Subject: Apple picking robot for our partner orchards

Hello,

We run the fruit-growing workshop of an agricultural college and supply trial machines to partner orchards, which can no longer find enough pickers in September. We need an apple picking robot: a battery-electric carrier that drives itself along the lane, with an arm that picks from the row on one side at each pass. We would take twenty a year. Fruit bins and picking software are our own project.

The fruit hangs 0.9 to 1.6 m above the ground and up to 0.75 m out from the machine's side. The hand has to come in level, between the trellis wires. Apples are 60 to 100 mm across, weigh up to 0.5 kg and need up to 40 N to pull free. Students will also fit other tools, so please give the arm an ISO 9409-1-50-4-M6 face that carries 5 kg on top of the picking hand.

With the arm folded, the machine must stay within 1.35 m wide, 2.8 m long and 1.95 m high, and within 650 kg for our trailer. It works on wet turf and slopes of 10°: at most 15 kPa average ground pressure, 150 mm clear under the middle, 5 km/h, and turning on the spot at the row's end.

One charge should last five hours at an average of 900 W. The battery must come out in the lane without lifting the body off. Expect rain, dust and sunny days of 30 °C; the arm should meet IP54. We want emergency stops on the carrier and on the hand-held control. Our satellite antennas have 5/8-11 threads.

The maker is a sheet-metal and machining firm. Its press brake folds 1,250 mm, and there is no money for steel moulds or casting dies. We hope to stay under €70,000 a machine in parts and labour.

Regards,
The fruit workshop

**Design reasoning**

**What the orchard asks**

1. Three cases size the machine: the arm stretched out level with the hand and 5 kg more on its tool face, a turn on the spot on turf, and a level reach to fruit at 1.6 m.
2. The mass estimate is shell 84 + frame and running gear 344 + battery, electrics and cabinet 130 + arm and hand 28 = 586 kg. A budget of 500 kg would fall 86 short; I calculate with 586.

**Staying on top of wet turf**

3. Rubber tracks carry it. Seven road rollers at 240 mm pitch put 1,440 mm of 180 mm track on the ground each side: 586 × 9.81 / (2 × 1.44 × 0.18) = 11.1 kPa. Four wheels with 180 × 150 mm patches would press with 53 kPa.
4. Turning limits the track's length. With side friction of 0.6, rolling drag of 7 % and a gauge of 880 mm, each sprocket needs 210 + 30 = 240 N·m. An eighth roller would raise that to 275, over the gearmotor's rated 258.
5. Each track has a 3 kW, 48 V servo gearmotor with a brake, peak 520 N·m. Thirteen teeth at 72 mm pitch and 100 rpm give 1.56 m/s. A 10° slope asks 74 N·m of each, plus 30 of rolling drag.
6. The gearbox's nose sits in an 8 mm tie welded to the track beam, so the track's pull enters that beam close to the sprocket. At the other end a sprung idler gives 15 mm when a stone enters the track.

**Where the arm stands**

7. The shoulder-to-wrist length is 408 + 376 = 784 mm. A level hand adds 94 + 243 mm to the fingertips, and can lie 102.5 mm above or below wrist 1.
8. The arm stands near the left edge, on a 248 mm cabinet with a 12 mm top plate, so its shoulder is 1,222 mm up. At 1.6 m the tips reach about 870 mm beyond the side; at 0.9 m, about 890.
   - Bolted to the deck, the shoulder would be 260 mm lower and the reach at 1.6 m only 710 mm.
   - On the carrier's middle, it could serve both rows, but with only about 465 mm of reach.
9. The cabinet also houses the arm controller and computer. Its 40 mm profile frame needs no welding fixture.

**Six joints from two modules**

10. Three large and three small modules share one layout: hollow 100:1 strain wave unit with crossed-roller output bearing, frameless motor, brake, two encoder rings and a driver board. Repeating two designs serves the price.
11. Need against capacity, with the hand and 5 kg more centred at the tool face:
    - Base: about 24 N·m on a 10° slope; rated 87.
    - Shoulder: up to 136 N·m. Rated 87, reducer's average-load limit 140, peak 200. At 75 % efficiency the motor gives 136 / 75 = 1.8 of its 2.4 N·m. A 50:1 unit would need 3.6. The brake holds 2.5 × 100 = 250 N·m.
    - Elbow: about 54 N·m; rated 87.
    - Wrist 1: up to 12 N·m; rated 10, average-load limit 14, peak 35.
    - Wrist 2: about 8 N·m; rated 10.
    - Wrist 3: little more than friction with a centred tool.
12. The tubes and the foot have ample margin. At the 200 N·m peak the upper arm tube's spigot sees 9 MPa and the thinner forearm tube 13; tripled at a screw hole, that is 39 of the 95 MPa or so that 6061-T6 bears in fatigue. The two M8 foot bolts on the pulled side take about 1 kN each, of some 15 kN preload. A tighter spot is the link pin's slot in a large cast housing: 200 / 0.0445 = 4.5 kN on 6 × 5 mm, or 150 MPa before the screws help. Sand-cast A356 yields at about 165 even in T6, so the screws' share and the slot's fatigue must be worked out before release.
13. Links plug into sockets. A radial pin takes the torque, radial screws hold the joint, and an O-ring in the socket's floor keeps rain out.

**Holding an apple without crushing it**

14. Three flexible TPU fingers close together, driven by one stepper through a Tr8 × 2 screw. The screw locks itself, so holding needs no current.
15. With 250 N at the nut and the fingers nearly shut, where their leverage is least, each tip presses with 250 / 3 × 19.3 / 85 = 19 N. At a friction of 0.5, three fingers hold only 28 N. So each tip has a 37° ramp that hooks behind the fruit, while the locked screw keeps the fingers from being driven open. I estimate a hold of 43 N on a wet 100 mm apple, still to be tested.

**Power, heat and leads**

16. Two 24 V, 130 Ah packs in series hold 6.24 kWh: 6.9 h at 900 W when new and run empty. A single 48 V, 100 Ah battery would give 5.3 h, but only 4.8 with 10 % kept in reserve, and would weigh 44 kg in one piece. At about 300 Wh a litre the cells fill 21 of the two cases' 41 litres. The packs lie side by side in a drawer on slides rated 1,500 N for a load of about 620 N. It is clear of the body after 830 of 850 mm of travel.
17. One cable runs from the cabinet to the foot. Power and CAN then pass from board to board through the hollow joints. Travel of ±175° lets the cores twist without slip rings.
18. A filter fan blows about 75 m³/h through the cabinet. The 120 W inside warm that air by about 5 K; sun adds to it.
19. Stop buttons on pendant, deck box and lidar hood drop two contactors and set all brakes.

**Making**

- Frame: sawn S235 tube, welded; 40 × 40 × 2, with cross beams of 60 × 40 × 3. Track beams and plates are S355.
- Shell: 2 mm S235, laser cut and bent. The 1,250 mm brake decides its seams: ends 1,200 mm in one piece, sides in two halves. The 1,198 mm skirts are aluminium 5052 and unscrew.
- Joint housings and elbow: A356, sand cast and milled. At 60 housings of each size a year a pattern is affordable and a die is not. Castings need 1.5° of draft.
- Arm tubes, wrist adapter, foot and tool flange: turned 6061. Output flanges are 7075 and rotor shafts C45.
- Sprockets: laser-cut wear steel.
- Joint caps: nylon powder printing, with no mould.
- Fingers: moulded on their side in a simple aluminium tool, 60 a year.
- Pendant case: ABS, milled.
- Bought: tracks, rollers, gearmotors, reducers, motors, brakes, encoders, battery, slides, controllers, lidar, camera and antennas.

**Assembly and service**

1. Weld and paint the frame; fit gearmotors, rollers, sprockets, idlers and tracks.
2. Slide in the tray, then screw down and wire its units.
3. Lower the finished shell onto the bearers; build the cabinet on it.
4. Build each joint module on the bench. Join the arm from the foot outward, plug in the leads, then close the caps.
5. Fit hand, camera, antennas and pendant; then the battery drawer, skirts and cabinet door.
6. Calibrate the arm and test every stop.

For a battery change, two skirts and the drawer front are unscrewed: 18 screws. One antenna lead passes round the outside of a skirt, so it is unplugged at the antenna first, as is the battery before its drawer is pulled. Two bolts hold each pack in the drawer, and the lead that links the packs is unplugged before they are lifted. Encoder rings are bonded, so a worn joint module is exchanged whole.

**Check against the brief**

- Fruit at 0.9 to 1.6 m, 0.75 m out: met, tips at 870 mm at the worse end. Left row only.
- Driving itself along the lane: not shown; the sensors and computer are in the model, the driving software has to be written.
- Apples of 60 to 100 mm, 0.5 kg, 40 N pull: to be tested. The wet margin is an estimated 3 N, and small fruit may sit differently on the ramps.
- 5 kg on top of the hand: within the reducers' average-load limits only if its centre lies at most (14 - 12) / (5 × 9.81) = 0.04 m beyond the tool face; missed for longer tools, which must be lighter. Carrying 5 kg further out takes a larger reducer in wrist 1 and, with only 4 N·m left there, soon in the shoulder too: will the workshop pay for that, or can its 5 kg tools stay this short? Shoulder and wrist 1 exceed their rated torque when stretched out, so long holds in that pose are to be avoided. The tilting moment on the base's output bearing, about 140 N·m, has still to be checked with its supplier.
- ISO tool face and antenna threads: met, four M6 on a 50 mm circle and 5/8-11 studs.
- Size: met, about 1.21 × 2.49 × 1.73 m of 1.35 × 2.8 × 1.95, antenna leads included.
- 650 kg: 586 kg estimated, to be weighed.
- 15 kPa: met by calculation at 11.1 kPa average.
- 150 mm clearance: met, about 195 mm under the lowest lead; the frame is at 210.
- 5 km/h: met, 5.6 km/h. Slope: met by torque, 74 + 30 = 104 of 258 N·m, and against tipping: even with all the mass at shoulder height, 1.22 × tan 10° = 0.22 of the 0.44 m to a track's middle. Grip on wet turf is to be tested.
- Turning on the spot: to be tested; 240 of 258 N·m leaves little for sticky soil. On a 10° slope one track may need 240 + 74 = 314 N·m, over its rating though under the 520 peak. The gearmotor's supplier must confirm that for the length of a turn, or it has to be larger.
- Five hours: met by calculation when new, with 10 % kept in reserve: 6.24 × 0.9 / 0.9 = 6.2 h. If age leaves 80 %, 5.0 h remain without margin, so the packs must be replaced by then. With 100 Ah that would be 3.8 h.
- Battery out with the body on: met, though 18 screws and four bolts are slow, and it needs two people. They lift the two packs out one at a time, about 29 kg each; in one piece the battery would weigh 57 kg.
- IP54, rain and 30 °C sun: to be tested. Some bought parts, such as the hand's stepper with its driver, the depth camera, the track gearmotors and the deck's stop box, have no stated protection, so each needs a sealed type or a cover first.
- Emergency stops: met in layout, to be tested.
- €70,000: not costed. Parts and hours must be priced before release. Two repeated joint designs, bought running gear and the absence of hard tooling serve it.

Other weak spots: collisions are sensed only from motor current, and a hard side push on a fully extended idler may shift it by an estimated 3 mm; whether the track then stays on has to be worked out. As a blow from arm or carrier can injure, safety-rated outdoor laser scanners must stop both before anyone in the lane is within reach; their fields and their cost have to be worked out. They cannot tell a person from the trees beside it, so the neighbouring lanes must be closed to people while the robot works.

The model below has neither the scanners nor larger reducers yet. The scanners must be in it before release; the reducers wait for the workshop's answer.

design.py (build123d, millimetres) builds the pieces and their assembly, and ends with product, the parts list, where each made piece names the folder of its shop programs. Its other words: bodies: what moves as one, the first standing still; joins: how the copies of a body hold; joints: a tree, each at 0 in the pose drawn; stops: copies that meet at the end of a range; loops: pins that close a linkage; couples: gears, screws, belts and cables; springs: their two ends; cables: drawn only; order: each copy with the way it comes from, and how far; show: about six seconds of the product at work; yearly: how many are made in a year; spec: the ratings, loads, sizes and flows of such a product; drives: what moves each axis; tools: tool points with their payload; tolerances: datums, sizes and fits that matter, by piece. Part 1 of 5:

FILE: design.py
"""Orchard apple picking robot: a tracked carrier, a six-axis arm on a cabinet, and a three-finger gripper."""

import functools
import math
from types import SimpleNamespace

from build123d import *


# ---- Body shell
BODY_W, BODY_L = 1200, 2480
SKIRT_Z, KNEE_Z, DECK_Z = 300, 730, 840
SHOULDER_IN, NOSE_IN = 85, 170  # how far the slopes lean in
SKIN, SKIN_R = 2, 3  # sheet and its inside bend radius
VENT_L, VENT_W, VENT_X, VENT_Z, VENT_PITCH, VENT_ROWS = 305, 38, 240, 550, 70, 4  # the far end has them too
STUD_X = 400  # weld studs under the deck
HARNESS_AT, ARM_LEAD_AT, HARNESS_D, HOOD_LEAD_D, LIDAR_LEAD_D = (-130, 10), (-90, 495), 60, 40, 24  # ways through deck and hood
ARM_LEAD_D, CAMERA_LEAD_D, CAMERA_LEAD_X = 16, 5, -18  # the two cables in the grommet behind the cabinet
HARNESS_R, HARNESS_DS = 18, (7, 6, 6, 8, CAMERA_LEAD_D, 5, 5, 5)  # the cables round the arm's lead, every 45 degrees
HOOD_LEADS = {"lidar": (0, 0, 7), "key": (4, -8, 5), "charge": (1.5, 9, 9), "stop": (-1, -12, 4)}  # x, y and diameter in the hood's grommet
HEM = 32  # the return flange along the lower edges
OPENING_Y, OPENING_Z, SKIRT_LAP, SKIRT_HOLE = 1175, 680, 24, 7.5  # the side skirts unscrew, for tracks, battery and units
SKIRT_L, SKIRT_SCREW_Z, STAY, STAY_PITCH = OPENING_Y + SKIRT_LAP - 1, 22, (60, 85, 6), 26  # a stay on each end of a cross beam holds their foot
CLINCH = {4: (5.4, 0.9, 7.9, 2), 6: (8.7, 0.9, 11, 4), 8: (10.5, 1.4, 12.7, 5.5)}  # clinch nuts by thread: hole, shank, body, height

# ---- Frame
TUBE, TUBE_WALL = 40, 2
FRAME_W, FRAME_L, FRAME_Z = 600, 2400, 210
RAIL_X, END_Y = (FRAME_W - TUBE) / 2, (FRAME_L - TUBE) / 2
POST_YS = (-END_Y, -820, -247, 247, END_Y)
BEARER_H, BEARER_T, BEARER_FLANGE, BEARER_L = 100, 2.5, 45, 1020
GUSSET_FOOT, GUSSET_T = 90, 3  # it braces a bearer on a rail
POST_L = DECK_Z - SKIN - BEARER_H - FRAME_Z - 2 * TUBE
BEAM_W, BEAM_WALL, BEAM_YS, BEAM_Z = 60, 3, (-600, 0, 600), FRAME_Z + TUBE
TRAY_W, TRAY_L, TRAY_T, TRAY_SCREW_X, TRAY_HOLE = 500, 1270, 5, 228, 7
TRAY_WINDOW = (420, 200)  # under the drawer, where water and leaves fall through
RIVET_NUT_D, RIVET_NUT_HEAD = 9, 1.5  # the tray lies on their heads
TRAY_Z = BEAM_Z + TUBE + RIVET_NUT_HEAD + TRAY_T
BATTERY, BATTERY_EAR, BATTERY_Y, BATTERY_PLUG = (480, 199, 215), (25, 3), 100.5, (45, 24, 56)  # one of two packs, which lie side by side
DRAWER_Z, DRAWER_H, DRAWER_L, DRAWER_W = 440, 60, BATTERY[0] + 2 * BATTERY_EAR[0] + 2, 2 * (BATTERY[1] + SKIN + 2)  # it passes over the right track
DRAWER_FRONT, DRAWER_EAR_Z, DRAWER_SCREW_Z, HAND_SLOT = (115, 4), 76, 96, (130, 30)
GUIDE, GUIDE_Z, GUIDE_END = (60, 5), 480, 590  # height and thickness of the flats that carry the drawer's slides
SLIDE_L, SLIDE_H, SLIDE_W, SLIDE_TRAVEL, SLIDE_PITCH, SLIDE_CLEAR = 850, 50, 19, 850, 125, 7
SLIDE_FOOT, SLIDE_HEAD, SLIDE_STOP, SLIDE_STOP_Y, SLIDE_PLAY = (28, 3), (38, 7.5), (20, 6, 2.5), 11, 0.1  # a rail's T section, and the stop that runs in it
EARTH_ATS, EARTH_T, CLIP_BORE = {"tray": (185, 545), "deck": (-185, 70)}, 1.7, 20  # earth lugs and cable clips

# ---- Running gear
TRACK_X, TRACK_W, TRACK_PITCH = 440, 180, 72
TRACK_BASE, TRACK_TREAD, TRACK_CORD = 14, 12, 6  # carcass, lugs, and the cords' depth under the inner face
TRACK_WINDOW, GUIDE_W, GUIDE_H = (36, 18), 16, 20
TRACK_T = TRACK_BASE + TRACK_TREAD
TEETH, TOOTH_ROOT, TOOTH_TIP, TOOTH_H, WHEEL_T = 13, 32, 18, 11, 12
WHEEL_R = round(TEETH * TRACK_PITCH / math.tau) - TRACK_CORD
IDLER_R, IDLER_RIM_T, IDLER_WEB_T, IDLER_WINDOW, IDLER_WINDOW_PCD = 110, 6, 6, 40, 152
SPROCKET_AT, IDLER_AT = (-1000, 310), (1034, 210)  # y, z: the track has 69 links
ROLLER_D, ROLLER_W, WAIST_D, WAIST_W, ROLLER_SHAFT = 110, 110, 60, 56, 30
ROLLER_PITCH, ROLLER_Z, TOP_ROLLER_Y = 240, TRACK_T + ROLLER_D / 2, -200
ROLLER_YS = [-880 + k * ROLLER_PITCH for k in range(7)]  # 1440 on the ground, 1.64 times the gauge
TRACK_BEAM, TRACK_BEAM_END = (120, 80, 3), -835  # the idler's axis lies in its middle
PLATE_T, PLATE_Z, PLATE_LAP, PLATE_ROOT, PLATE_TIP = 4, 56, 35, 170, 50  # the rollers hang in its teeth
WHEEL_BEARING, WHEEL_SEAL, WHEEL_SPACER = (20, 47, 14), (28, 47, 7), 9  # 6204 and its shaft seal: bore, outside, width
IDLER_HUB_D, IDLER_HUB_W, IDLER_BORE, AXLE_D = 60, 90, 42, 26
IDLER_FLANGE_T, IDLER_NECK, IDLER_PLAY = 8, 52, 0.1  # the hub's two flanges, its diameter between them, and a wheel's play on its spigot
IDLER_RIM_W = (IDLER_HUB_W - WAIST_W) / 2  # two wheels straddle the guide horns, as the rollers do
IDLER_SEAT = IDLER_HUB_W / 2 - WHEEL_SEAL[2] - WHEEL_BEARING[2]
YOKE, YOKE_BACK, YOKE_HEAD_T, YOKE_HEAD_AT = (72, 8), 290, 12, 140  # height and thickness of its plates; lengths count back from the idler's axis
YOKE_RIB_L, YOKE_RIB_ROOT, YOKE_RIB_TIP, YOKE_RIB_PITCH = 120, 18, 5, 50  # two inside each plate's tail, cut from the same plate
YOKE_SLOT, YOKE_SLOT_AT = (100, 30), 220  # it lightens the tail between the ribs
YOKE_GAP = 2 * (IDLER_SEAT + WHEEL_BEARING[2] + WHEEL_SPACER) + 0.4  # play for fitting the idler; its bolts then spring the plates in on the spacers
SPRING_D, SPRING_WIRE, SPRING_COILS, SPRING_FREE, SPRING_L, RECOIL = 64, 12, 7, 162, 141, 15  # 4.5 kN as fitted
SEAT_T, SEAT_SLEEVE, TENSION_SCREW = 8, 32, (16, 280)
SEAT_AT = YOKE_HEAD_AT + YOKE_HEAD_T + SPRING_L + SEAT_T
TENSION_AT, TENSION_T, MOUTH_AT, WINDOW = 376, 12, 150, (72, 56)  # the screw draws the idler back by 30 or out by 25
HUB_D, HUB_FLANGE, HUB_FLANGE_T, HUB_PCD, HUB_BOLTS, HUB_L, HUB_NOSE = 70, 110, 12, 92, 6, 60, 19
SHAFT_D, KEY, KEYWAY_DEPTH = 40, (12, 8, 50), 3.3  # DIN 6885 A 12 x 8
WASHER_D, WASHER_T = 58, 8
DRIVE_PLATE_T, DRIVE_PLATE_H, NOSE_D, DRIVE_BOLTS = 10, 185, 80, (120, 84)
DRIVE_X = FRAME_W / 2 - TUBE - DRIVE_PLATE_T
DRIVE_TIE_T, DRIVE_TIE_BORE, DRIVE_TIE_LAP, SOCKET_WAY, BEAM_END_T = 8, NOSE_D + 0.05, (185, 35), 26, 4  # the tie's lap on the track beam, and its holes for a socket spanner
DRIVE_TIE_CLAMPS = [(-65, 0), (150, 0)]  # holes that hold it down for boring
GEARBOX, SERVO = (170, 150, 140), (270, 130)
HUB_END = TRACK_X - DRIVE_X + WHEEL_T / 2 + HUB_NOSE  # from the gearbox's face

# ---- Cabinet
PROFILE, SLOT, LIP, SLOT_W, SLOT_DEEP = 40, 8, 4.5, 20, 12.5  # 40 x 40 profile, slot 8
CABINET, CABINET_AT = (500, 600, 248), (-265, 130)
CORNER_WALL, CORNER_HOLE = 8, 15
PANEL_T, PANEL_R, PANEL_IN, PANEL_DEEP = 1.2, 1.2, 4, 7.8  # a shallow tray whose rim fills the slot
LOUVRE, LOUVRE_X, LOUVRE_PITCH, LOUVRE_ROWS = (94, 16, 6), 79, 28, 4
LEAD_YS, LEAD_Z, LEAD_D, LEAD_PLUG = (-60, 170), -30, 20, (8, 24, 28)  # sockets for pendant and stop box; stem, body and length
DOOR, DOOR_SCREW_Y = (536, 236), 170  # the left side unscrews to reach controller and computer
FAN_AT, FAN_HOLE, FAN_DEEP, FAN_D, FAN_GRILLE, FAN_SCREW_GRID = (-182, 17), 125, 60, 116, (156, 6), (140, 90)  # the filter fan in the door
SLOT_MOUTH, SLOT_MOUTH_IN = 14, 22  # round mouths in the uprights' outer slots
TOP_T, TOP_INSET, TOP_BOLT_X, TOP_BOLT_Y = 12, 6, 140, 170
TOP_Z = DECK_Z + CABINET[2] + TOP_T
CABINET_X, CABINET_Y = (CABINET[0] - PROFILE) / 2, (CABINET[1] - PROFILE) / 2
CABINET_BOLT_X, SILL_BORE = 170, (14, 14)  # the screws lie in counterbores under the panels
BEARER_YS = (-860, CABINET_AT[1] - CABINET_Y, CABINET_AT[1] + CABINET_Y, 880)

# ---- On the deck
ANTENNA_ATS, ANTENNA_D, ANTENNA_H, MAGNET_D, MAGNET_H = ((310, -865), (330, 730)), 150, 66, 88, 17
MAST_D, MAST_L, MAST_THREAD, MAST_STUDS = 18, 72, 15.875, (12, 21)  # M8 below, 5/8-11 UNC above
TNC_AT, TNC_D, TNC_L, TNC_PLUG_L = (-46, 0, 4), 11.1, 8, 28  # 7/16-28 UNEF
HOOD_Y, HOOD_W, HOOD_TOP, HOOD_SIDE, HOOD_H, HOOD_L, HOOD_FOOT = 995, 296, 160, 87, 205, 130, 26
HOOD_PLUG_XS, HOOD_PLUG_Z, HOOD_PLUG_D, HOOD_PLUG_DEEP = (43, 112), 34, 22, 20  # key switch and charging socket
LIDAR_D, LIDAR_H, LIDAR_PCD = 100, 66, 70
STOP_AT, STOP_BOX, STOP_HOLES = (197, 520), (96, 80, 64), 70
STOP_HOLE, STOP_NOTCH, STOP_STEM, STOP_COLLAR, STOP_BLOCK = 22.3, (3.2, 13), 16, (36, 2), (30, 33)  # IEC 60947-5-1 panel hole
STOP_BODY, STOP_RIM = 28, 10  # the yellow collar's rim stands round the button's body
STAND_AT, STAND_D, STAND_TOP, STAND_H, STAND_THREAD, STAND_STUD = (-208, 350), 90, 36, 70, 9.525, 13  # 3/8-16 UNC
BALL_HEAD_H, CAMERA = 105, (25, 90, 25)
PENDANT, PENDANT_AT, PENDANT_TURN = (340, 230, 50), (15, -485), 128
PENDANT_R, BEZEL_T, BEZEL_EDGE, COIL_AT, COIL_R = 22, 10, 2.5, (255, 110), 70  # the slack of its cable lies in a coil
PENDANT_WALL, PENDANT_FLOOR, PENDANT_BOSS, PENDANT_SINK, PENDANT_SCREW_IN, PENDANT_PITCH = 8, 5, 18, 6, 11, 86
PENDANT_CORD, PENDANT_GROOVE, INSERT, INSERT_HOLE = 2.5, (3.3, 1.9), (5, 6), 7.5  # the sealing cord is squeezed by 24 %; the bezel's inserts stand in blind holes
PENDANT_VENT_Y, PENDANT_VENT_D = -40, 12  # a membrane lets the sealed case breathe
SCREEN, SCREEN_X, SCREEN_RIM = (250, 186), 22, 5
PENDANT_STOP, PENDANT_GLAND_Y, PENDANT_KEY_Y, PENDANT_PORT_Z = (-138, -72), 80, -62, 21
STOP_LAND, STOP_ROOM, PENDANT_ENABLE_Y, SWITCH_STEM = 4, 40, 40, 14  # the bezel is thinned for the stop button; the enabling switch is on the far end

UNIT_LIFT = 8  # those in the cabinet stand clear of water on the deck
# Electrical units: width, length, height, and the middle of the foot
UNITS = {
    "Track controller": ((120, 200, 55), [(-170, -420, TRAY_Z), (170, -420, TRAY_Z)]),
    "Satellite receiver": ((120, 160, 45), [(0, -420, TRAY_Z)]),
    "Inverter": ((190, 270, 90), [(-145, 420, TRAY_Z)]),
    "Switch box": ((150, 270, 100), [(50, 420, TRAY_Z)]),
    "Converter": ((90, 160, 45), [(195, 420, TRAY_Z)]),
    "Arm controller": ((250, 320, 120), [(-335, 190, DECK_Z + UNIT_LIFT)]),
    "Computer": ((110, 220, 60), [(-310, CABINET_AT[1] + FAN_AT[0], DECK_Z + UNIT_LIFT)]),
}
UNIT_TURNS = {"Computer": 90}  # it stands in the fan's jet, with its fins along it
UNIT_EAR, UNIT_EAR_T, UNIT_SOCKET_H = 16, 3, 8
UNIT_SOCKETS = {name: 12 if name == "Switch box" else 9 for name in UNITS}

# ---- Arm
ARM_AT, SHOULDER_H, UPPER_ARM, FOREARM, FOREARM_BACK, TOOL_OUT = (-405, 92), 122, 408, 376, 121.5, 94
UPPER_ANGLE, FOREARM_ANGLE = 27, 136
AXIS_RANGE = 175
UPPER_D, UPPER_BORE, FOREARM_D, FOREARM_BORE = 88, 70, 75, 67
RING_L, UPPER_TIE_AT, FOREARM_TIE_ATS, TIE_TAIL = 9, 205, (216, 287), 25
ELBOW_D, ELBOW_BACK, ELBOW_WALL, ELBOW_BRANCH, LAP, LAP_BORE, LAP_SCREWS = 100, 46, 5, 78, 26, 55, 4
ADAPTER_L, ADAPTER_END, ADAPTER_BORE = 24, 68, 48
FOOT_D, FOOT_T, FOOT_BODY, FOOT_PCD, FOOT_ROOM, FOOT_PLUG_Z = 172, 12, 118, 146, 96, 27
FOOT_WASHER, DOWEL_SLOT = (16, 8.4, 1.6), (9, 6.05, 9)  # ISO 7089 M8; the second dowel stands in a slot
TOOL_D, TOOL_FLOOR, TOOL_SOCKET_Z = 68, 17, 20
ISO_PCD, ISO_PILOT, ISO_RECESS, ISO_DEPTH, ISO_PIN = 50, 63, 31.5, 6, 6  # ISO 9409-1-50-4-M6
DRAFT, SLIP, GRIP, SINK = 1.5, 0.04, 0.02, 0.4  # casting draft; slip and press fits; depth of countersunk heads
BEARING_GRIP, WAVE_H, PILOT_RIM = 0.006, 2, 1.8  # a thin bearing's light fit; room for its wave washer; the rim that centres the end plate
CAP_WALL, CAP_GAP, GASKET_T, BOARD_T = 2, 3.4, 5, 1.6  # the sponge gasket is squeezed by a third
BAND_STRETCH, BOND, SPIGOT_PLAY = 2, 0.025, 0.09  # a band is so much smaller than its collar; play for retaining compound; play of a link in its socket
SPIGOT_GAP, SPIGOT_CORD, SPIGOT_GROOVE, FOOT_DRAIN = 0.2, 2, (2.8, 1.35), 3  # each spigot's end squeezes an O-ring in its socket's floor by 22 %
CAP_SEAL_T, CAP_SEAL_LIP = 1, 1.3  # a bonded seal under each cap screw: its steel ring and its free lip
POST_ANGLES, BRAKE_ANGLES, HEAD_ANGLE, BRAKE_LEAD_ANGLE = (60, 180, 300), (90, 210, 330), 30, -33
ARM_FUSE, TOOL_FUSE = (12, 36), (5, 12)  # diameter and length of the fuses in the harness
TOOL_CONVERTER = (25.4, 25.4, 10.2)

# A joint module lies along z with its output toward +z, its cap toward -z and its side port toward +x.
LARGE = SimpleNamespace(
    name="Large", od=122, out=65.5, port=75, back=82, rim=42, slant=18, cap_r=7, neck=100, blend=4,
    collar=96, band=102, spigot=84, socket=13.5, link_screw=(5, 12), link_n=8, link_at=6.5, link_pin=(6, 12),
    seat=36, flange=112, flange_t=9, flange_pcd=102, gear_n=12, gear_screw=(4, 16), body=82, depth=27.5,
    face=57, pilot=3, out_d=76, out_pcd=57, out_screw=(5, 12), floor=5, cup=68, seal=(95, 115, 8),
    in_d=42, in_pcd=35, in_screw=(3, 8), web=4, bore=29, shaft_bore=40.8,
    stator=85, stack=23, stack_at=1.5, winding=5.5, gap_d=63, rotor_bore=51, lead=4, lead_angle=-24,
    bulkhead=-29, chamber=116, bearing=(50, 65, 7), wave=(57.5, 0.5), flats=46, ring_bore=45,
    tube=(27, 21), tube_bearing=(25, 42, 9), brake=(92, 14), brake_pcd=84, brake_screw=(3, 20), ring=(62, 3.5),
    post=3, post_af=5.5, post_pcd=104, posts=(25, 12), cap_screw=(3, 8), cap_seal=(3.6, 5, 7.5), cap_floor=2, o_ring=74,
    way_x=47, way_w=22, way_ends=(-34, 19), bus=6, bus_r=52, board=113, board_hole=28, board_flat=43, spread=1.52,
    sockets_at={"port": (33, 0), "tube": (-24, 0), "motor": (33, -23), "brake": (0, -26), "encoders": (28, 20)}, bus_over=7,
)
SMALL = SimpleNamespace(
    name="Small", od=80, out=50.5, port=52, back=61, rim=27, slant=21, cap_r=5, neck=75, blend=2,
    collar=72, band=78, spigot=62, socket=11.5, link_screw=(4, 10), link_n=6, link_at=5.5, link_pin=(4, 10),
    seat=24, flange=72, flange_t=7, flange_pcd=64, gear_n=8, gear_screw=(3, 12), body=54, depth=26,
    face=43, pilot=2, out_d=45, out_pcd=34, out_screw=(3, 8), floor=4, cup=48, seal=(66, 74, 4),
    in_d=27, in_pcd=18.5, in_screw=(2, 8), web=4, bore=14, shaft_bore=22.6,
    stator=60, stack=10, stack_at=-8, winding=4.5, gap_d=44, rotor_bore=33, lead=2.4, lead_angle=-22,
    bulkhead=-24, chamber=74, bearing=(30, 37, 4), wave=(32.5, 0.3), flats=27.4, ring_bore=27,
    tube=(13, 10), tube_bearing=(12, 24, 6), brake=(58, 10), brake_pcd=52, brake_screw=(2.5, 14), ring=(38, 3),
    post=2.5, post_af=4.5, post_pcd=66, posts=(20, 6), cap_screw=(2.5, 6), cap_seal=(3.1, 4.1, 6.4), cap_floor=1.5, o_ring=55,
    way_x=31.5, way_w=14, way_ends=(-26, 12), bus=4, bus_r=34, board=73, board_hole=18, board_flat=27, spread=1,
    sockets_at={"port": (21, 3), "tube": (-18, 0), "motor": (19, -16), "brake": (0, -19), "encoders": (18.5, 19)}, bus_over=3.5,
)
for j in (LARGE, SMALL):  # the stack of each module, from the output back
    j.front = j.out - 1.5
    j.slot_depth = j.link_at + j.link_pin[0] / 2 + 0.5
    j.spigot_l = j.socket - SPIGOT_GAP
    j.in_z = j.seat - j.depth - 6
    j.stack_end = j.stack_at - j.stack
    j.plate_z = j.bulkhead - j.bearing[2] - 1
    j.bearing_z = j.plate_z + WAVE_H
    j.brake_z = j.plate_z - j.brake[1]
    j.shaft_end = j.brake_z - 0.5 - j.ring[1]
    j.tube_end = j.shaft_end - 0.3 - j.ring[1]
    j.board_z = j.plate_z - j.posts[0]
    j.boss_z = j.board_z - BOARD_T - j.posts[1]
FOOT_H = SHOULDER_H - LARGE.out
ELBOW_OUT = FOREARM_BACK - LARGE.out
FOREARM_TUBE = FOREARM - ELBOW_BRANCH - ADAPTER_L - SMALL.port

# ---- Gripper: z runs out from the tool flange; a finger's pins are at (radius, z)
MOUNT_T, NECK_D, NECK_END, NECK_PCD = 8, 32, 55, 20
CROWN_D, CROWN_T, PILLAR_R, PILLAR_L = 88, 6, 38, 60
PALM_Z, PALM_D, PALM_T, PALM_LUG = NECK_END + CROWN_T + PILLAR_L, 96, 5, (10, 6)
STEPPER, STEPPER_L, STEPPER_HOLES, STEPPER_DEEP, STEPPER_BOSS = 42.3, 55, 31, 4.5, 22  # NEMA 17, 48 long, and its driver
SCREW_D, SCREW_LEAD, SCREW_L = 8, 2, 35  # Tr8 x 2
FINGER_ANGLES, PILLAR_ANGLES = (180, 300, 60), (0, 120, 240)
PIVOT, CRANK_PIN, SPIDER_PIN, FINGER_PINS = (42, 145), (24, 148), (18, 134), ((29, 157), (44, 157))
PIN_D, FORK_GAP, CHEEK_T, SPIDER_T, SPIDER_HUB, LINK_W = 3, 6.4, 4, 8, 26, 7.5
NUT_D, NUT_L, NUT_FLANGE, NUT_T, NUT_PCD, GRIP_STROKE = 10.2, 15, 22, 3.5, 16, 13
FINGER_ROOT, FINGER_TIP, FINGER_Z, FINGER_END, FINGER_W = (23, 50), (23, 29), 162, 238, 20
FINGER_WALL, FINGER_RIBS, PAD_T, PAD_OVER = 2, 5, 8, 5
TIP_PAD, TIP_PAD_T, TIP_RAMP = (20, 15), 10, 37  # a ramp at the tip hooks behind the fruit

UP, DOWN = (Align.CENTER, Align.CENTER, Align.MIN), (Align.CENTER, Align.CENTER, Align.MAX)
PITCH = {2: 0.4, 2.5: 0.45, 3: 0.5, 4: 0.7, 5: 0.8, 6: 1, 8: 1.25, 10: 1.5, 12: 1.75, 16: 2}
CLEAR = {2: 2.4, 2.5: 2.9, 3: 3.4, 4: 4.5, 5: 5.5, 6: 6.6, 8: 9, 10: 11, 12: 13.5, 16: 17.5}
CAP_HEAD = {2: (3.8, 1.5), 2.5: (4.5, 2), 3: (5.5, 2.5), 4: (7, 3), 5: (8.5, 4), 6: (10, 5), 8: (13, 6), 10: (16, 8), 12: (18, 10)}  # head, key
GROMMETS = {40: (32, 48, 2.2, 2), 60: (50, 68, 2.2, 2)}  # by hole: bore, outside, flange, panel
HEXAGON = {5: (8, 3.5, 4.7), 6: (10, 4, 5.2), 8: (13, 5.3, 6.8), 10: (16, 6.4, 8.4), 16: (24, 10, 14.8)}  # across flats, bolt head, nut


# ======== Sketches and features that many pieces share

def polar(radius, angle):
    return radius * math.cos(math.radians(angle)), radius * math.sin(math.radians(angle))


def ring_of(pcd, count, start=0.5):
    """Evenly spaced points of a bolt circle, the first one so many steps off +x."""
    return [polar(pcd / 2, (k + start) * 360 / count) for k in range(count)]


def corners(length, width):
    return [(sx * length / 2, sy * width / 2) for sx in (-1, 1) for sy in (-1, 1)]


def half_section(*points):
    """The half section of a round piece through (diameter, z) or (diameter, z, chamfer)."""
    spots, outline = [Vector(p[0] / 2, p[1]) for p in points], []
    for k, (spot, point) in enumerate(zip(spots, points)):
        beside = (spots[k - 1], spots[(k + 1) % len(spots)])
        outline += [spot + (other - spot).normalized() * point[2] for other in beside] if len(point) > 2 else [spot]
    return Plane.XZ * Face(Wire.make_polygon(outline))


def ring_section(outside, bore, z0, z1, edge=0.4):
    return half_section((bore, z0, edge), (outside, z0, edge), (outside, z1, edge), (bore, z1, edge))


def bent_section(points, thickness, radius):
    """A strip bent along a line of points; the metal lies to the right of that line."""
    line = [Vector(p) for p in points]
    ways = [(b - a).normalized() for a, b in zip(line, line[1:])]
    sides = [Vector(w.Y, -w.X) for w in ways]
    other = [p + (a + b) * (thickness / (1 + a.dot(b))) for p, a, b in zip(line, [sides[0], *sides], [*sides, sides[-1]])]
    face = Face(Wire.make_polygon([*other, *line[::-1]]))
    for a, b, near, far in zip(ways, ways[1:], line[1:], other[1:]):
        inner, outer = (near, far) if a.cross(b).Z > 0 else (far, near)
        for spot, r in ((inner, radius), (outer, radius + thickness)):
            face = face.fillet_2d(r, [face.vertices().sort_by_distance(spot)[0]])
    return face


def tapped_hole(d, depth):
    """A blind thread, with the tap drill three pitches deeper."""
    Hole(d / 2, depth)
    Hole((d - PITCH[d]) / 2, depth + 3 * PITCH[d])


def round_about(count, diameter, z):
    """Places on a cylinder's skin, each with its z pointing outward."""
    return [Plane((x, y, z), x_dir=(0, 0, 1), z_dir=(x, y, 0)).location for x, y in ring_of(diameter, count)]


def sunk_hole(d, depth):
    """For an ISO 10642 screw whose head lies just under a curved skin."""
    CounterSinkHole(CLEAR[d] / 2, 1.12 * d + SINK, depth, 90)


# ======== Standard parts

def make_cap_screw(d, length):
    head, key = CAP_HEAD[d]
    with BuildPart() as screw:
        revolve(half_section((0, -length), (d, -length, 0.12 * d), (d, 0), (head, 0), (head, d, 0.1 * d), (0, d)), Axis.Z)
        with BuildSketch(Plane.XY.offset(d)):
            RegularPolygon(key / 2, 6, major_radius=False)
        extrude(amount=-0.55 * d, mode=Mode.SUBTRACT)
    return screw.part


def make_sunk_screw(d, length):
    with BuildPart() as screw:
        revolve(half_section((0, -length), (d, -length, 0.1 * d), (d, -0.62 * d), (2.24 * d, 0), (0, 0)), Axis.Z)
        with BuildSketch():
            RegularPolygon(0.3 * d, 6, major_radius=False)
        extrude(amount=-0.44 * d, mode=Mode.SUBTRACT)
    return screw.part


def make_button_screw(d, length):
    head = {4: 7.6, 5: 9.5, 6: 10.5, 8: 14}[d]
    with BuildPart() as screw:
        revolve(half_section((0, -length), (d, -length, 0.1 * d), (d, 0), (head, 0), (head, 0.08 * d), (0.75 * head, 0.38 * d), (0.8 * d, 0.55 * d), (0, 0.55 * d)), Axis.Z)
        with BuildSketch(Plane.XY.offset(0.55 * d)):
            RegularPolygon(0.31 * d, 6, major_radius=False)
        extrude(amount=-0.33 * d, mode=Mode.SUBTRACT)
    return screw.part


def make_bolt(d, length):
    with BuildPart() as bolt:
        with BuildSketch():
            RegularPolygon(HEXAGON[d][0] / 2, 6, major_radius=False)
        extrude(amount=HEXAGON[d][1])
        revolve(half_section((0, -length), (d, -length, 0.6), (d, 0), (0, 0)), Axis.Z)
    return bolt.part


def make_nut(d, insert=0):
    flats, _, height = HEXAGON[d]
    with BuildPart() as nut:
        with BuildSketch():
            RegularPolygon(flats / 2, 6, major_radius=False)
        extrude(amount=height)
        Cylinder(0.46 * flats, height + insert, align=UP)
        Hole(d / 2)
    return nut.part


def make_flange_nut():
    """The teeth under its flange lock it and bite through the paint; they are left out"""
    with BuildPart() as nut:
        with BuildSketch():
            RegularPolygon(5, 6, major_radius=False)
        extrude(amount=6)
        revolve(half_section((0, 0), (14.2, 0), (14.2, 1.1), (10, 2), (0, 2)), Axis.Z)
        Hole(3)
    return nut.part


def make_lock_nut(d):
    """The thin nut of a panel fitting."""
    with BuildPart() as nut:
        with BuildSketch():
            RegularPolygon(d / 2 + 2.5, 6, major_radius=False)
        extrude(amount=4)
        Hole(d / 2)
    return nut.part


def make_pin(d, length):
    with BuildPart() as pin:
        revolve(half_section((0, 0), (d, 0, 0.1 * d), (d, length, 0.1 * d), (0, length)), Axis.Z)
    return pin.part


def make_ring(outside, bore, length, edge=0.4):
    """A spacer, a washer, or one ring of a bearing."""
    with BuildPart() as ring:
        revolve(ring_section(outside, bore, 0, length, edge), Axis.Z)
    return ring.part


def make_o_ring(bore, cord):
    with BuildPart() as ring:
        Torus((bore + cord) / 2, cord / 2)
    return ring.part


def raceway(bore, outside, width, play=0):
    """The skin of an inner ring with the groove for its balls, as points (diameter, z)."""
    skin, groove = bore + 0.32 * (outside - bore) + play, bore + 0.18 * (outside - bore) + play
    return [(skin, 0.3 * width + play / 2), (groove, 0.35 * width + play / 2), (groove, 0.65 * width - play / 2), (skin, 0.7 * width - play / 2)]


def make_inner_ring(bore, outside, width):
    race, edge = raceway(bore, outside, width), min(0.06 * width, 0.5)
    with BuildPart() as ring:
        revolve(half_section((bore, 0, edge), (race[0][0], 0, edge), *race, (race[0][0], width, edge), (bore, width, edge)), Axis.Z)
    return ring.part


def make_outer_ring(bore, outside, width):
    balls, race, edge = raceway(bore, outside, width, 0.1)[::-1], bore + 0.7 * (outside - bore), min(0.08 * width, 0.5)
    with BuildPart() as ring:  # with the balls and seals, which lie back from the faces
        inside = balls[0][0]
        revolve(half_section((inside, 0.3), (race, 0.3), (race, 0), (outside, 0, edge), (outside, width, edge), (race, width), (race, width - 0.3), (inside, width - 0.3), *balls), Axis.Z)
    return ring.part


def make_standoff(d, flats, length, stud):
    with BuildPart() as standoff:
        with BuildSketch():
            RegularPolygon(flats / 2, 6, major_radius=False)
        extrude(amount=length)
        Cylinder(d / 2, stud, align=DOWN)
        with Locations((0, 0, length)):
            Hole(d / 2, min(length - 1, 2.5 * d))
    return standoff.part


def make_weld_stud():
    with BuildPart() as stud:
        revolve(half_section((0, 0), (7.5, 0), (7.5, -1), (6, -1), (6, -10, 0.5), (0, -10)), Axis.Z)
    return stud.part


def make_rivet_nut():
    """As set, without the fold behind the wall"""
    with BuildPart() as nut:
        revolve(half_section((6, -11.2), (RIVET_NUT_D, -11.2, 0.4), (RIVET_NUT_D, 0), (13, 0), (13, RIVET_NUT_HEAD), (7.2, RIVET_NUT_HEAD), (7.2, -4.7), (6, -4.7)), Axis.Z)
    return nut.part


def make_clinch_nut(d):
    hole, shank, body, height = CLINCH[d]
    with BuildPart() as nut:
        revolve(half_section((d, -shank), (hole, -shank), (hole, 0), (body, 0), (body, height), (d, height)), Axis.Z)
    return nut.part


def make_insert():
    with BuildPart() as insert:
        Cylinder(INSERT[0] / 2, INSERT[1], align=DOWN)
        Hole(2)
    return insert.part


def make_grommet(hole, pierced):
    """The panel's face is z = 0. It is closed by a skin that is pierced at (x, y, diameter) for each cable."""
    bore, outside, flange, sheet = GROMMETS[hole]
    with BuildPart() as grommet:
        with Locations((0, 0, flange / 2), (0, 0, -sheet - flange / 2)):
            Cylinder(outside / 2, flange)
        fillet(grommet.edges(), 0.4 * flange)
        Cylinder(hole / 2, sheet, align=DOWN)
        with Locations((0, 0, flange - 0.8)):
            Cylinder(bore / 2, sheet + 2 * flange, align=DOWN, mode=Mode.SUBTRACT)
        fillet(grommet.edges().filter_by(GeomType.CIRCLE).filter_by(lambda e: abs(e.radius - bore / 2) < 0.01).sort_by(Axis.Z)[0], 0.2 * flange)
        for x, y, d in pierced:
            with Locations((x, y)):
                Hole(d / 2 + 0.1)
    return grommet.part


def make_lip_seal(shaft, outside, width):
    with BuildPart() as seal:
        revolve(half_section((shaft, 0), (shaft + 1.5, 0), (shaft + 3, width - 1.5), (outside - 2.6, width - 1.5), (outside - 2.6, 0), (outside, 0, 0.4), (outside, width), (shaft + 0.6, width), (shaft, 0.4 * width)), Axis.Z)
    return seal.part


def make_earth_lug():
    with BuildPart() as lug:
        with BuildSketch():
            Circle(4.75)
            Rectangle(11, 5, align=(Align.MIN, Align.CENTER))
            Circle(2.65, mode=Mode.SUBTRACT)
        extrude(amount=EARTH_T)
        with BuildSketch(Plane.YZ.offset(10)), Locations((0, 2.8)):
            Circle(2.75)
        extrude(amount=8)
    return lug.part


def make_cable_clip():
    """It hangs from z = 0, and the cables run along y."""
    with BuildPart() as clip:
        Box(28, 28, 3, align=DOWN)
        with BuildSketch(Plane.XZ), Locations((0, -3 - CLIP_BORE / 2)):
            Circle(CLIP_BORE / 2 + 1.5)
            Circle(CLIP_BORE / 2, mode=Mode.SUBTRACT)
        extrude(amount=5, both=True)
    return clip.part


def make_key_switch():
    with BuildPart() as switch:
        revolve(half_section((0, -HOOD_PLUG_DEEP), (HOOD_PLUG_D, -HOOD_PLUG_DEEP, 0.5), (HOOD_PLUG_D, 0), (30, 0), (30, 9, 1.5), (19, 9), (19, 10.5, 0.6), (0, 10.5)), Axis.Z)
        with Locations((0, 0, 10.5)):
            Box(2, 8, 10, mode=Mode.SUBTRACT)  # the key is out
    return switch.part


def make_socket(d, stem, body, length):
    """A round socket or gland with its plug, screwed into a wall whose face is z = 0."""
    with BuildPart() as socket:
        revolve(half_section((0, -stem), (d, -stem, 0.5), (d, 0), (0.8 * body, 0), (0.8 * body, 0.3 * length), (body, 0.3 * length, 0.5), (body, 0.7 * length), (0.65 * body, length), (0, length)), Axis.Z)
        with BuildSketch():
            RegularPolygon(0.5 * body, 6, major_radius=False)
        extrude(amount=3)
    return socket.part


# ======== Body shell

HEM_Z = SKIN + SKIN_R


def hem(length):
    """A length of the return flange, with its bend, under a panel whose inner face is y = 0."""
    with BuildPart() as flange:
        extrude(Plane.YZ * bent_section([(0, 2 * HEM_Z), (0, SKIN), (HEM - SKIN, SKIN)], SKIN, SKIN_R), amount=length / 2, both=True)
    return flange.part


def shell_panel(lean_in, hip_in, left, right, lap):
    """An upright with its slope, the inner face on y = 0. An end at x = 0 is square; the others run up a hip."""
    height, rise = KNEE_Z - SKIRT_Z, DECK_Z - SKIN - KNEE_Z
    lean, slope = math.atan2(lean_in, rise), math.hypot(lean_in, rise)
    tangent = SKIN_R * math.tan(lean / 2)
    ends = lambda back: [x - back * ((x > 0) - (x < 0)) for x in (left, right)]
    skirt, foot, head = ends(-lap), ends(hip_in * tangent / slope), ends(hip_in)
    with BuildPart() as panel:
        with Locations((skirt[0], -SKIN, HEM_Z)):
            Box(skirt[1] - skirt[0], SKIN, height - tangent - HEM_Z, align=Align.MIN)
        with BuildSketch(Plane.XY.offset(height - tangent)):
            with Locations((foot[0], -SKIN)):
                Rectangle(foot[1] - foot[0], SKIN, align=Align.MIN)
        revolve(axis=Axis((0, SKIN_R, height - tangent), (-1, 0, 0)), revolution_arc=math.degrees(lean))
        with BuildSketch(Plane((0, 0, height), x_dir=(1, 0, 0), z_dir=(0, -math.cos(lean), math.sin(lean)))):
            Polygon((foot[0], tangent), (foot[1], tangent), (head[1], slope), (head[0], slope), align=None)
        extrude(amount=SKIN)
    return panel.part


def make_end_panel():
    upright, flange = shell_panel(NOSE_IN, SHOULDER_IN, SKIN - BODY_W / 2, BODY_W / 2 - SKIN, SKIN), hem(BODY_W)
    with BuildPart() as panel:
        add([upright, flange])
        with BuildSketch(Plane.XZ):
            with Locations((0, VENT_Z - SKIRT_Z)), GridLocations(2 * VENT_X, VENT_PITCH, 2, VENT_ROWS):
                SlotOverall(VENT_L, VENT_W)
        extrude(amount=SKIN, mode=Mode.SUBTRACT)
    return panel.part


SKIRT_Y, SKIRT_SCREW_X = BEAM_YS[-1], BEAM_YS[-1] - STAY_PITCH / 2
SKIRT_TOP_SCREWS = [(k * SKIRT_SCREW_X / 3, OPENING_Z - SKIRT_Z + SKIRT_LAP / 2) for k in (-3, -1, 1, 3)]
SKIRT_SCREWS = [*SKIRT_TOP_SCREWS, *((side * x, SKIRT_SCREW_Z) for side in (-1, 1) for x in (STAY_PITCH / 2, SKIRT_SCREW_X))]


def side_nuts(hand):
    return [(hand * (SKIRT_Y + x), z) for x, z in (*SKIRT_TOP_SCREWS, SKIRT_SCREWS[-1])]


def make_side_panel(hand):
    """The shoulder, with a valance and a corner leg for a skirt. Each side is two panels, since the brake is 1250 long"""
    with BuildPart() as panel:
        add(shell_panel(SHOULDER_IN, NOSE_IN, *sorted((0, hand * (BODY_L / 2 - SKIN))), 0))
        with BuildSketch(Plane.XZ):
            RectangleRounded(2 * OPENING_Y, 2 * (OPENING_Z - SKIRT_Z), 10)
            with Locations(*side_nuts(hand)):
                Circle(CLINCH[6][0] / 2)
        extrude(amount=SKIN, mode=Mode.SUBTRACT)
    return panel.part


def make_skirt():
    """Its return flange runs from stay to stay."""
    flange = hem(SKIRT_Y - STAY[0] - 20)
    with BuildPart() as skirt:
        with BuildSketch(Plane.XZ):
            with Locations((0, HEM_Z + SKIN)):
                RectangleRounded(SKIRT_L, OPENING_Z + SKIRT_LAP - SKIRT_Z - HEM_Z - SKIN, 6, align=(Align.CENTER, Align.MIN))
            with Locations(*SKIRT_SCREWS):
                Circle(SKIRT_HOLE / 2, mode=Mode.SUBTRACT)
        extrude(amount=SKIN)
        with Locations((-SKIRT_Y / 2, 0), (SKIRT_Y / 2, 0)):
            add(flange)
    return skirt.part


def unit_places(name):
    return [Pos(at) * Rot(0, 0, UNIT_TURNS.get(name, 0)) for at in UNITS[name][1]]


def unit_holes(name):
    width, length, _ = UNITS[name][0]
    return [tuple((place * Pos(ear)).position)[:2] for place in unit_places(name) for ear in corners(width - 24, length + UNIT_EAR)]


CABINET_BOLTS = [(CABINET_AT[0] + x, CABINET_AT[1] + y) for x, y in corners(2 * CABINET_BOLT_X, 2 * CABINET_Y)]
HOOD_SCREWS = corners(HOOD_W + HOOD_FOOT + 2, HOOD_L - 40)
STOP_SCREWS = [(-STOP_HOLES / 2, -27), (STOP_HOLES / 2, 27)]
DECK_UNITS, TRAY_UNITS = list(UNITS)[5:], list(UNITS)[:5]
DECK_EARS, STOP_FEET = [p for name in DECK_UNITS for p in unit_holes(name)], [(STOP_AT[0] + x, STOP_AT[1] + y) for x, y in STOP_SCREWS]
HOOD_FEET, TRAY_EARS = [(x, HOOD_Y + y) for x, y in HOOD_SCREWS], [p for name in TRAY_UNITS for p in unit_holes(name)]
DECK_SCREWS, TRAY_THREADS = [*DECK_EARS, *STOP_FEET, *HOOD_FEET, EARTH_ATS["deck"]], [*TRAY_EARS, EARTH_ATS["tray"]]
TRAY_SCREWS = [(x, y) for y in BEAM_YS for x in (-TRAY_SCREW_X, TRAY_SCREW_X)]


def make_deck():
    with BuildPart() as deck:
        with BuildSketch():
            Rectangle(BODY_W - 2 * (SKIN + SHOULDER_IN), BODY_L - 2 * (SKIN + NOSE_IN))
            for d, places in ((HARNESS_D, [HARNESS_AT, ARM_LEAD_AT]), (HOOD_LEAD_D, [(0, HOOD_Y)]), (CLEAR[10], CABINET_BOLTS), (CLEAR[5], DECK_SCREWS)):
                with Locations(*places):
                    Circle(d / 2, mode=Mode.SUBTRACT)
        extrude(amount=SKIN)
    return deck.part


# ======== Frame

def make_tube(length, width=TUBE, height=TUBE, wall=TUBE_WALL):
    with BuildPart() as tube:
        with BuildSketch(Plane.YZ):
            RectangleRounded(width, height, 2 * wall)
            RectangleRounded(width - 2 * wall, height - 2 * wall, wall, mode=Mode.SUBTRACT)
        extrude(amount=length / 2, both=True)
    return tube.part


def make_vented_tube(length):
    """A rail or post: both ends are welded shut, so it has a vent."""
    with BuildPart() as tube:
        add(make_tube(length))
        with Locations(Plane.XZ.offset(TUBE / 2)):
            Hole(2, 2 * TUBE_WALL)
    return tube.part


def make_rail():
    return make_vented_tube(FRAME_L - 2 * TUBE)


def make_post():
    return make_vented_tube(POST_L)


DRAWER_NUT = Plane.XZ.offset(TUBE / 2).location * Pos(DRAWER_Z + DRAWER_SCREW_Z - BEAM_Z - POST_L / 2, 0)


def make_drawer_post():
    """The hole for the drawer's rivet nut is its vent too."""
    with BuildPart() as post:
        add(make_tube(POST_L))
        with Locations(DRAWER_NUT):
            Hole(RIVET_NUT_D / 2, 2 * TUBE_WALL)
    return post.part


def make_end_tube():
    return make_tube(FRAME_W)


def make_cross_beam():
    with BuildPart() as beam:
        add(make_tube(BODY_W - 2 * STAY[2], BEAM_W, TUBE, BEAM_WALL))
        with Locations(*((x, 0, TUBE / 2) for x in (-TRAY_SCREW_X, TRAY_SCREW_X))):
            Hole(RIVET_NUT_D / 2, 2 * BEAM_WALL)
    return beam.part


STAY_SCREWS = [(side * STAY_PITCH / 2, SKIRT_Z + SKIRT_SCREW_Z - BEAM_Z) for side in (-1, 1)]


def make_skirt_stay():
    with BuildPart() as stay:
        with BuildSketch():
            RectangleRounded(*STAY[:2], 2 * BEAM_WALL, align=(Align.CENTER, Align.MIN))
            with Locations(*STAY_SCREWS):
                Circle(3, mode=Mode.SUBTRACT)
        extrude(amount=STAY[2])
    return stay.part


BEARER_WEB = -BEARER_FLANGE / 2 - 4


def make_bearer():
    """A Z section, so that a socket reaches its top flange from below."""
    with BuildPart() as bearer:
        line = [(BEARER_WEB - BEARER_FLANGE, BEARER_T - BEARER_H), (BEARER_WEB, BEARER_T - BEARER_H), (BEARER_WEB, 0), (BEARER_WEB + BEARER_FLANGE, 0)]
        extrude(Plane.YZ * bent_section(line, BEARER_T, SKIN_R), amount=BEARER_L / 2, both=True)
        for d, xs in ((CLEAR[8], (-STUD_X, STUD_X)), (CLINCH[8][0], {x for x, _ in CABINET_BOLTS})):
            with Locations(*((x, 0) for x in xs)):
                Hole(d / 2, BEARER_T)
    return bearer.part


def make_gusset():
    """It stands on a rail, against the bearer's web and under its top flange; a corner is cut off for the bend."""
    height, head, clip = BEARER_H - BEARER_T, BEARER_FLANGE - BEARER_T - 4, 2 * SKIN_R
    with BuildPart() as gusset:
        with BuildSketch():
            Polygon((0, 0), (GUSSET_FOOT, 0), (GUSSET_FOOT, clip), (head, height), (clip, height), (0, height - clip), align=None)
        extrude(amount=GUSSET_T / 2, both=True)
    return gusset.part


def make_tray():
    with BuildPart() as tray:
        with BuildSketch():
            RectangleRounded(TRAY_W, TRAY_L, 10)
            with Locations(*TRAY_SCREWS):
                Circle(TRAY_HOLE / 2, mode=Mode.SUBTRACT)
            with Locations(*TRAY_THREADS):
                Circle(2.5, mode=Mode.SUBTRACT)
            with GridLocations(0, TRAY_WINDOW[1] + BEAM_W + 20, 1, 2):
                RectangleRounded(*TRAY_WINDOW, 30, mode=Mode.SUBTRACT)
        extrude(amount=TRAY_T)
    return tray.part


BATTERY_BOLTS = corners(BATTERY[0] + BATTERY_EAR[0] + 1, 2 * BATTERY_Y)
DRAWER_SLIDE_SCREWS = [(k * SLIDE_PITCH, GUIDE_Z - DRAWER_Z) for k in (-2, 2)]  # their heads lie beyond the battery's ends
BATTERY_PLUG_AT = Vector(BATTERY[0] / 2, BATTERY[1] / 3, 0.8 * BATTERY[2])


def make_drawer():
    """Its walls stop the battery fore and aft."""
    side = DRAWER_W / 2 - SKIN
    with BuildPart() as drawer:
        extrude(Plane.YZ * bent_section([(-side, DRAWER_H), (-side, SKIN), (side, SKIN), (side, DRAWER_H)], SKIN, SKIN_R), amount=DRAWER_L / 2, both=True)
        with Locations(*BATTERY_BOLTS):
            Hole(CLINCH[8][0] / 2)
        with BuildSketch(Plane.XZ), Locations(*DRAWER_SLIDE_SCREWS):
            Circle(SLIDE_CLEAR / 2)
        extrude(amount=DRAWER_W / 2, both=True, mode=Mode.SUBTRACT)
    return drawer.part


def make_drawer_front():
    """Its ears pass over the slides and are screwed to two posts."""
    (height, thickness), low, wide = DRAWER_FRONT, DRAWER_W / 2 - 0.5, POST_YS[3] + TUBE / 2
    with BuildPart() as front:
        with BuildSketch() as outline:
            Polygon((-low, -2), (low, -2), (low, DRAWER_EAR_Z), (wide, DRAWER_EAR_Z), (wide, height), (-wide, height), (-wide, DRAWER_EAR_Z), (-low, DRAWER_EAR_Z), align=None)
            fillet(outline.vertices(), 4)
            with Locations((0, DRAWER_EAR_Z)):
                SlotOverall(*HAND_SLOT, mode=Mode.SUBTRACT)
            with Locations(*((y, DRAWER_SCREW_Z) for y in POST_YS[2:4])):
                Circle(SKIRT_HOLE / 2, mode=Mode.SUBTRACT)
        extrude(amount=thickness)
    return front.part


DRAWER_X = FRAME_W / 2 + RIVET_NUT_HEAD - DRAWER_L / 2
GUIDE_L, SLIDE_X = GUIDE_END + FRAME_W / 2, DRAWER_X + SLIDE_PITCH
SLIDE_HOLES, GUIDE_SCREWS = ([(k * SLIDE_PITCH, 0) for k in steps] for steps in (range(-3, 4), (-3, 0, 2, 3)))


def make_drawer_guide():
    """A flat on two posts; the pair is welded against a gauge for its width. Its origin is the middle of its slide."""
    with BuildPart() as guide:
        with BuildSketch():
            with Locations((GUIDE_END - GUIDE_L / 2 - SLIDE_X, 0)):
                RectangleRounded(GUIDE_L, GUIDE[0], 5)
            with Locations(*GUIDE_SCREWS):
                Circle(SLIDE_CLEAR / 2, mode=Mode.SUBTRACT)
        extrude(amount=GUIDE[1])
    return guide.part

def slide_section(play=0):
    """The T of a slide's fixed rail or drawer rail, with its foot on z = 0."""
    (foot, neck), (head, top) = SLIDE_FOOT, SLIDE_HEAD
    half = [(foot / 2 + play, 0), (foot / 2 + play, neck - play), (head / 2 + play, neck - play), (head / 2 + play, top + play)]
    return Plane.YZ * Face(Wire.make_polygon([*half, *((-y, z) for y, z in half[::-1])]))


SLIDE_RAILS = [Pos(), Pos(0, 0, SLIDE_W) * Rot(0, 180, 0)]


def make_slide_rail():
    """The middle rail's stop runs in its groove, which is closed at both ends."""
    length, width, height = SLIDE_STOP
    with BuildPart() as rail:
        extrude(slide_section(), amount=SLIDE_L / 2, both=True)
        with Locations((0, SLIDE_STOP_Y, SLIDE_HEAD[1])):
            Box(SLIDE_TRAVEL / 2 + length, width + 1, height, align=DOWN, mode=Mode.SUBTRACT)
        with Locations(*SLIDE_HOLES):
            Hole(3)
    return rail.part


def make_slide_middle_rail():
    """It holds both other rails, and has a stop for each. The balls and the catch are left out"""
    with BuildPart() as rail:
        with Locations((0, 0, SLIDE_W / 2)):
            Box(SLIDE_L, SLIDE_H, SLIDE_W - 2)
        for side in SLIDE_RAILS:
            extrude(side * slide_section(SLIDE_PLAY), amount=SLIDE_L / 2, both=True, mode=Mode.SUBTRACT)
        with Locations(*SLIDE_RAILS), Locations((-SLIDE_TRAVEL / 4, SLIDE_STOP_Y, SLIDE_HEAD[1] + SLIDE_PLAY)):
            Box(*SLIDE_STOP, align=DOWN)
    return rail.part


def make_battery():
    """A steel case with a bolting flange and a recessed grip at each end; no pole is bare."""
    length, width, height = BATTERY
    with BuildPart() as battery:
        Box(*BATTERY, align=UP)
        fillet(battery.edges().filter_by(Axis.X), 6)
        Box(length + 2 * BATTERY_EAR[0], width - 20, BATTERY_EAR[1], align=UP)
        with Locations(*((side * BATTERY_BOLTS[-1][0], 0) for side in (-1, 1))):
            Hole(CLEAR[8] / 2)
        with Locations(*((side * length / 2, 0, BATTERY_PLUG_AT.Z) for side in (-1, 1))):
            Box(50, 100, 35, mode=Mode.SUBTRACT)
        with Locations(BATTERY_PLUG_AT):
            Box(*BATTERY_PLUG, align=(Align.MIN, Align.CENTER, Align.CENTER))
    return battery.part


def unit_socket(name, k):
    length, height = UNITS[name][0][1:]
    return Vector(0, (k / (UNIT_SOCKETS[name] - 1) - 0.5) * (length - 36), height + UNIT_SOCKET_H)


def make_unit(name):
    """A finned case with an ear at each end and a row of keyed sockets on top."""
    width, length, height = UNITS[name][0]
    with BuildPart() as unit:
        Box(width, length + 2 * UNIT_EAR, UNIT_EAR_T, align=UP)
        Box(width, length, height, align=UP)
        with Locations(*((side * x, 0, height) for side in (-1, 1) for x in range(22, width // 2 - 5, 12))):
            Box(7, length, 16, mode=Mode.SUBTRACT)
        with Locations(*(unit_socket(name, k) for k in range(UNIT_SOCKETS[name]))):
            Cylinder(7, UNIT_SOCKET_H, align=DOWN)
        with Locations(*corners(width - 24, length + UNIT_EAR)):
            Hole(CLEAR[5] / 2)
    return unit.part


# ======== Running gear: these pieces are drawn in the side view, x along the lane and y up

def track_wheels():
    """The wheels that the track bends round, anticlockwise, each with the angles at which it runs on and off."""
    wheels = [(Vector(SPROCKET_AT), WHEEL_R), *((Vector(ROLLER_YS[k], ROLLER_Z), ROLLER_D / 2) for k in (0, -1)), (Vector(IDLER_AT), IDLER_R)]
    leaves = [math.degrees(math.atan2((b - a).Y, (b - a).X) - math.acos((ra - rb) / (b - a).length)) for (a, ra), (b, rb) in zip(wheels, wheels[1:] + wheels[:1])]
    return [(at, r, on % 360, on % 360 + (off - on) % 360) for (at, r), on, off in zip(wheels, leaves[-1:] + leaves, leaves)]


def track_line(depth):
    """The closed line so far outside the track's inner face."""
    arcs = [[at + Vector(polar(r + depth, angle)) for angle in (on, (on + off) / 2, off)] for at, r, on, off in track_wheels()]
    return Wire([edge for arc, after in zip(arcs, arcs[1:] + arcs[:1]) for edge in (Edge.make_three_point_arc(*arc), Edge.make_line(arc[2], after[0]))])


def track_stations(shift):
    """One place a pitch on the cords, with y pointing inward; the first lies where the track meets the sprocket."""
    line = track_line(TRACK_CORD)
    count = round(line.length / TRACK_PITCH)
    return [Plane(line @ ((k + shift) / count), x_dir=line % ((k + shift) / count), z_dir=(0, 0, 1)).location for k in range(count)]


TOOTH_ANGLE = track_wheels()[0][2]
TOP_ROLLER_AT = (TOP_ROLLER_Y, SPROCKET_AT[1] + (WHEEL_R - ROLLER_D / 2 + (SPROCKET_AT[0] - TOP_ROLLER_Y) * math.cos(math.radians(TOOTH_ANGLE))) / math.sin(math.radians(TOOTH_ANGLE)))
ROLLER_ATS = [*((y, ROLLER_Z) for y in ROLLER_YS), TOP_ROLLER_AT]


def make_track():
    lane, out = TRACK_WINDOW[1] / 2, TRACK_BASE - TRACK_CORD
    with BuildPart() as track:
        extrude(Face(track_line(TRACK_BASE), [track_line(0)]), amount=TRACK_W / 2, both=True)
        for side, shift in ((1, 0.25), (-1, 0.75)):
            with BuildSketch(Plane.XY.offset(side * lane)):  # staggered tread lugs
                with Locations(*track_stations(shift)):
                    Polygon((-19, 4 - out), (-13, -out - TRACK_TREAD - 1), (13, -out - TRACK_TREAD - 1), (19, 4 - out), align=None)
                add(Face(track_line(TRACK_T)), mode=Mode.INTERSECT)
            extrude(amount=TRACK_W / 2 - lane, dir=(0, 0, side))
            with BuildSketch(Plane.XY.offset(side * lane)):  # guide horns of the steel cores
                with Locations(*track_stations(0.5)):
                    Polygon((-15, TRACK_CORD - 1), (15, TRACK_CORD - 1), (8, TRACK_CORD + GUIDE_H), (-8, TRACK_CORD + GUIDE_H), align=None)
            extrude(amount=GUIDE_W, dir=(0, 0, side))
        with Locations(*track_stations(0)):
            Box(TRACK_WINDOW[0], 2 * TRACK_BASE, TRACK_WINDOW[1], mode=Mode.SUBTRACT)
    return track.part


TRACK_BEAM_YS = (TRACK_BEAM_END, IDLER_AT[0] - TENSION_AT - TENSION_T)


def make_track_beam():
    return make_tube(TRACK_BEAM_YS[1] - TRACK_BEAM_YS[0], *TRACK_BEAM)
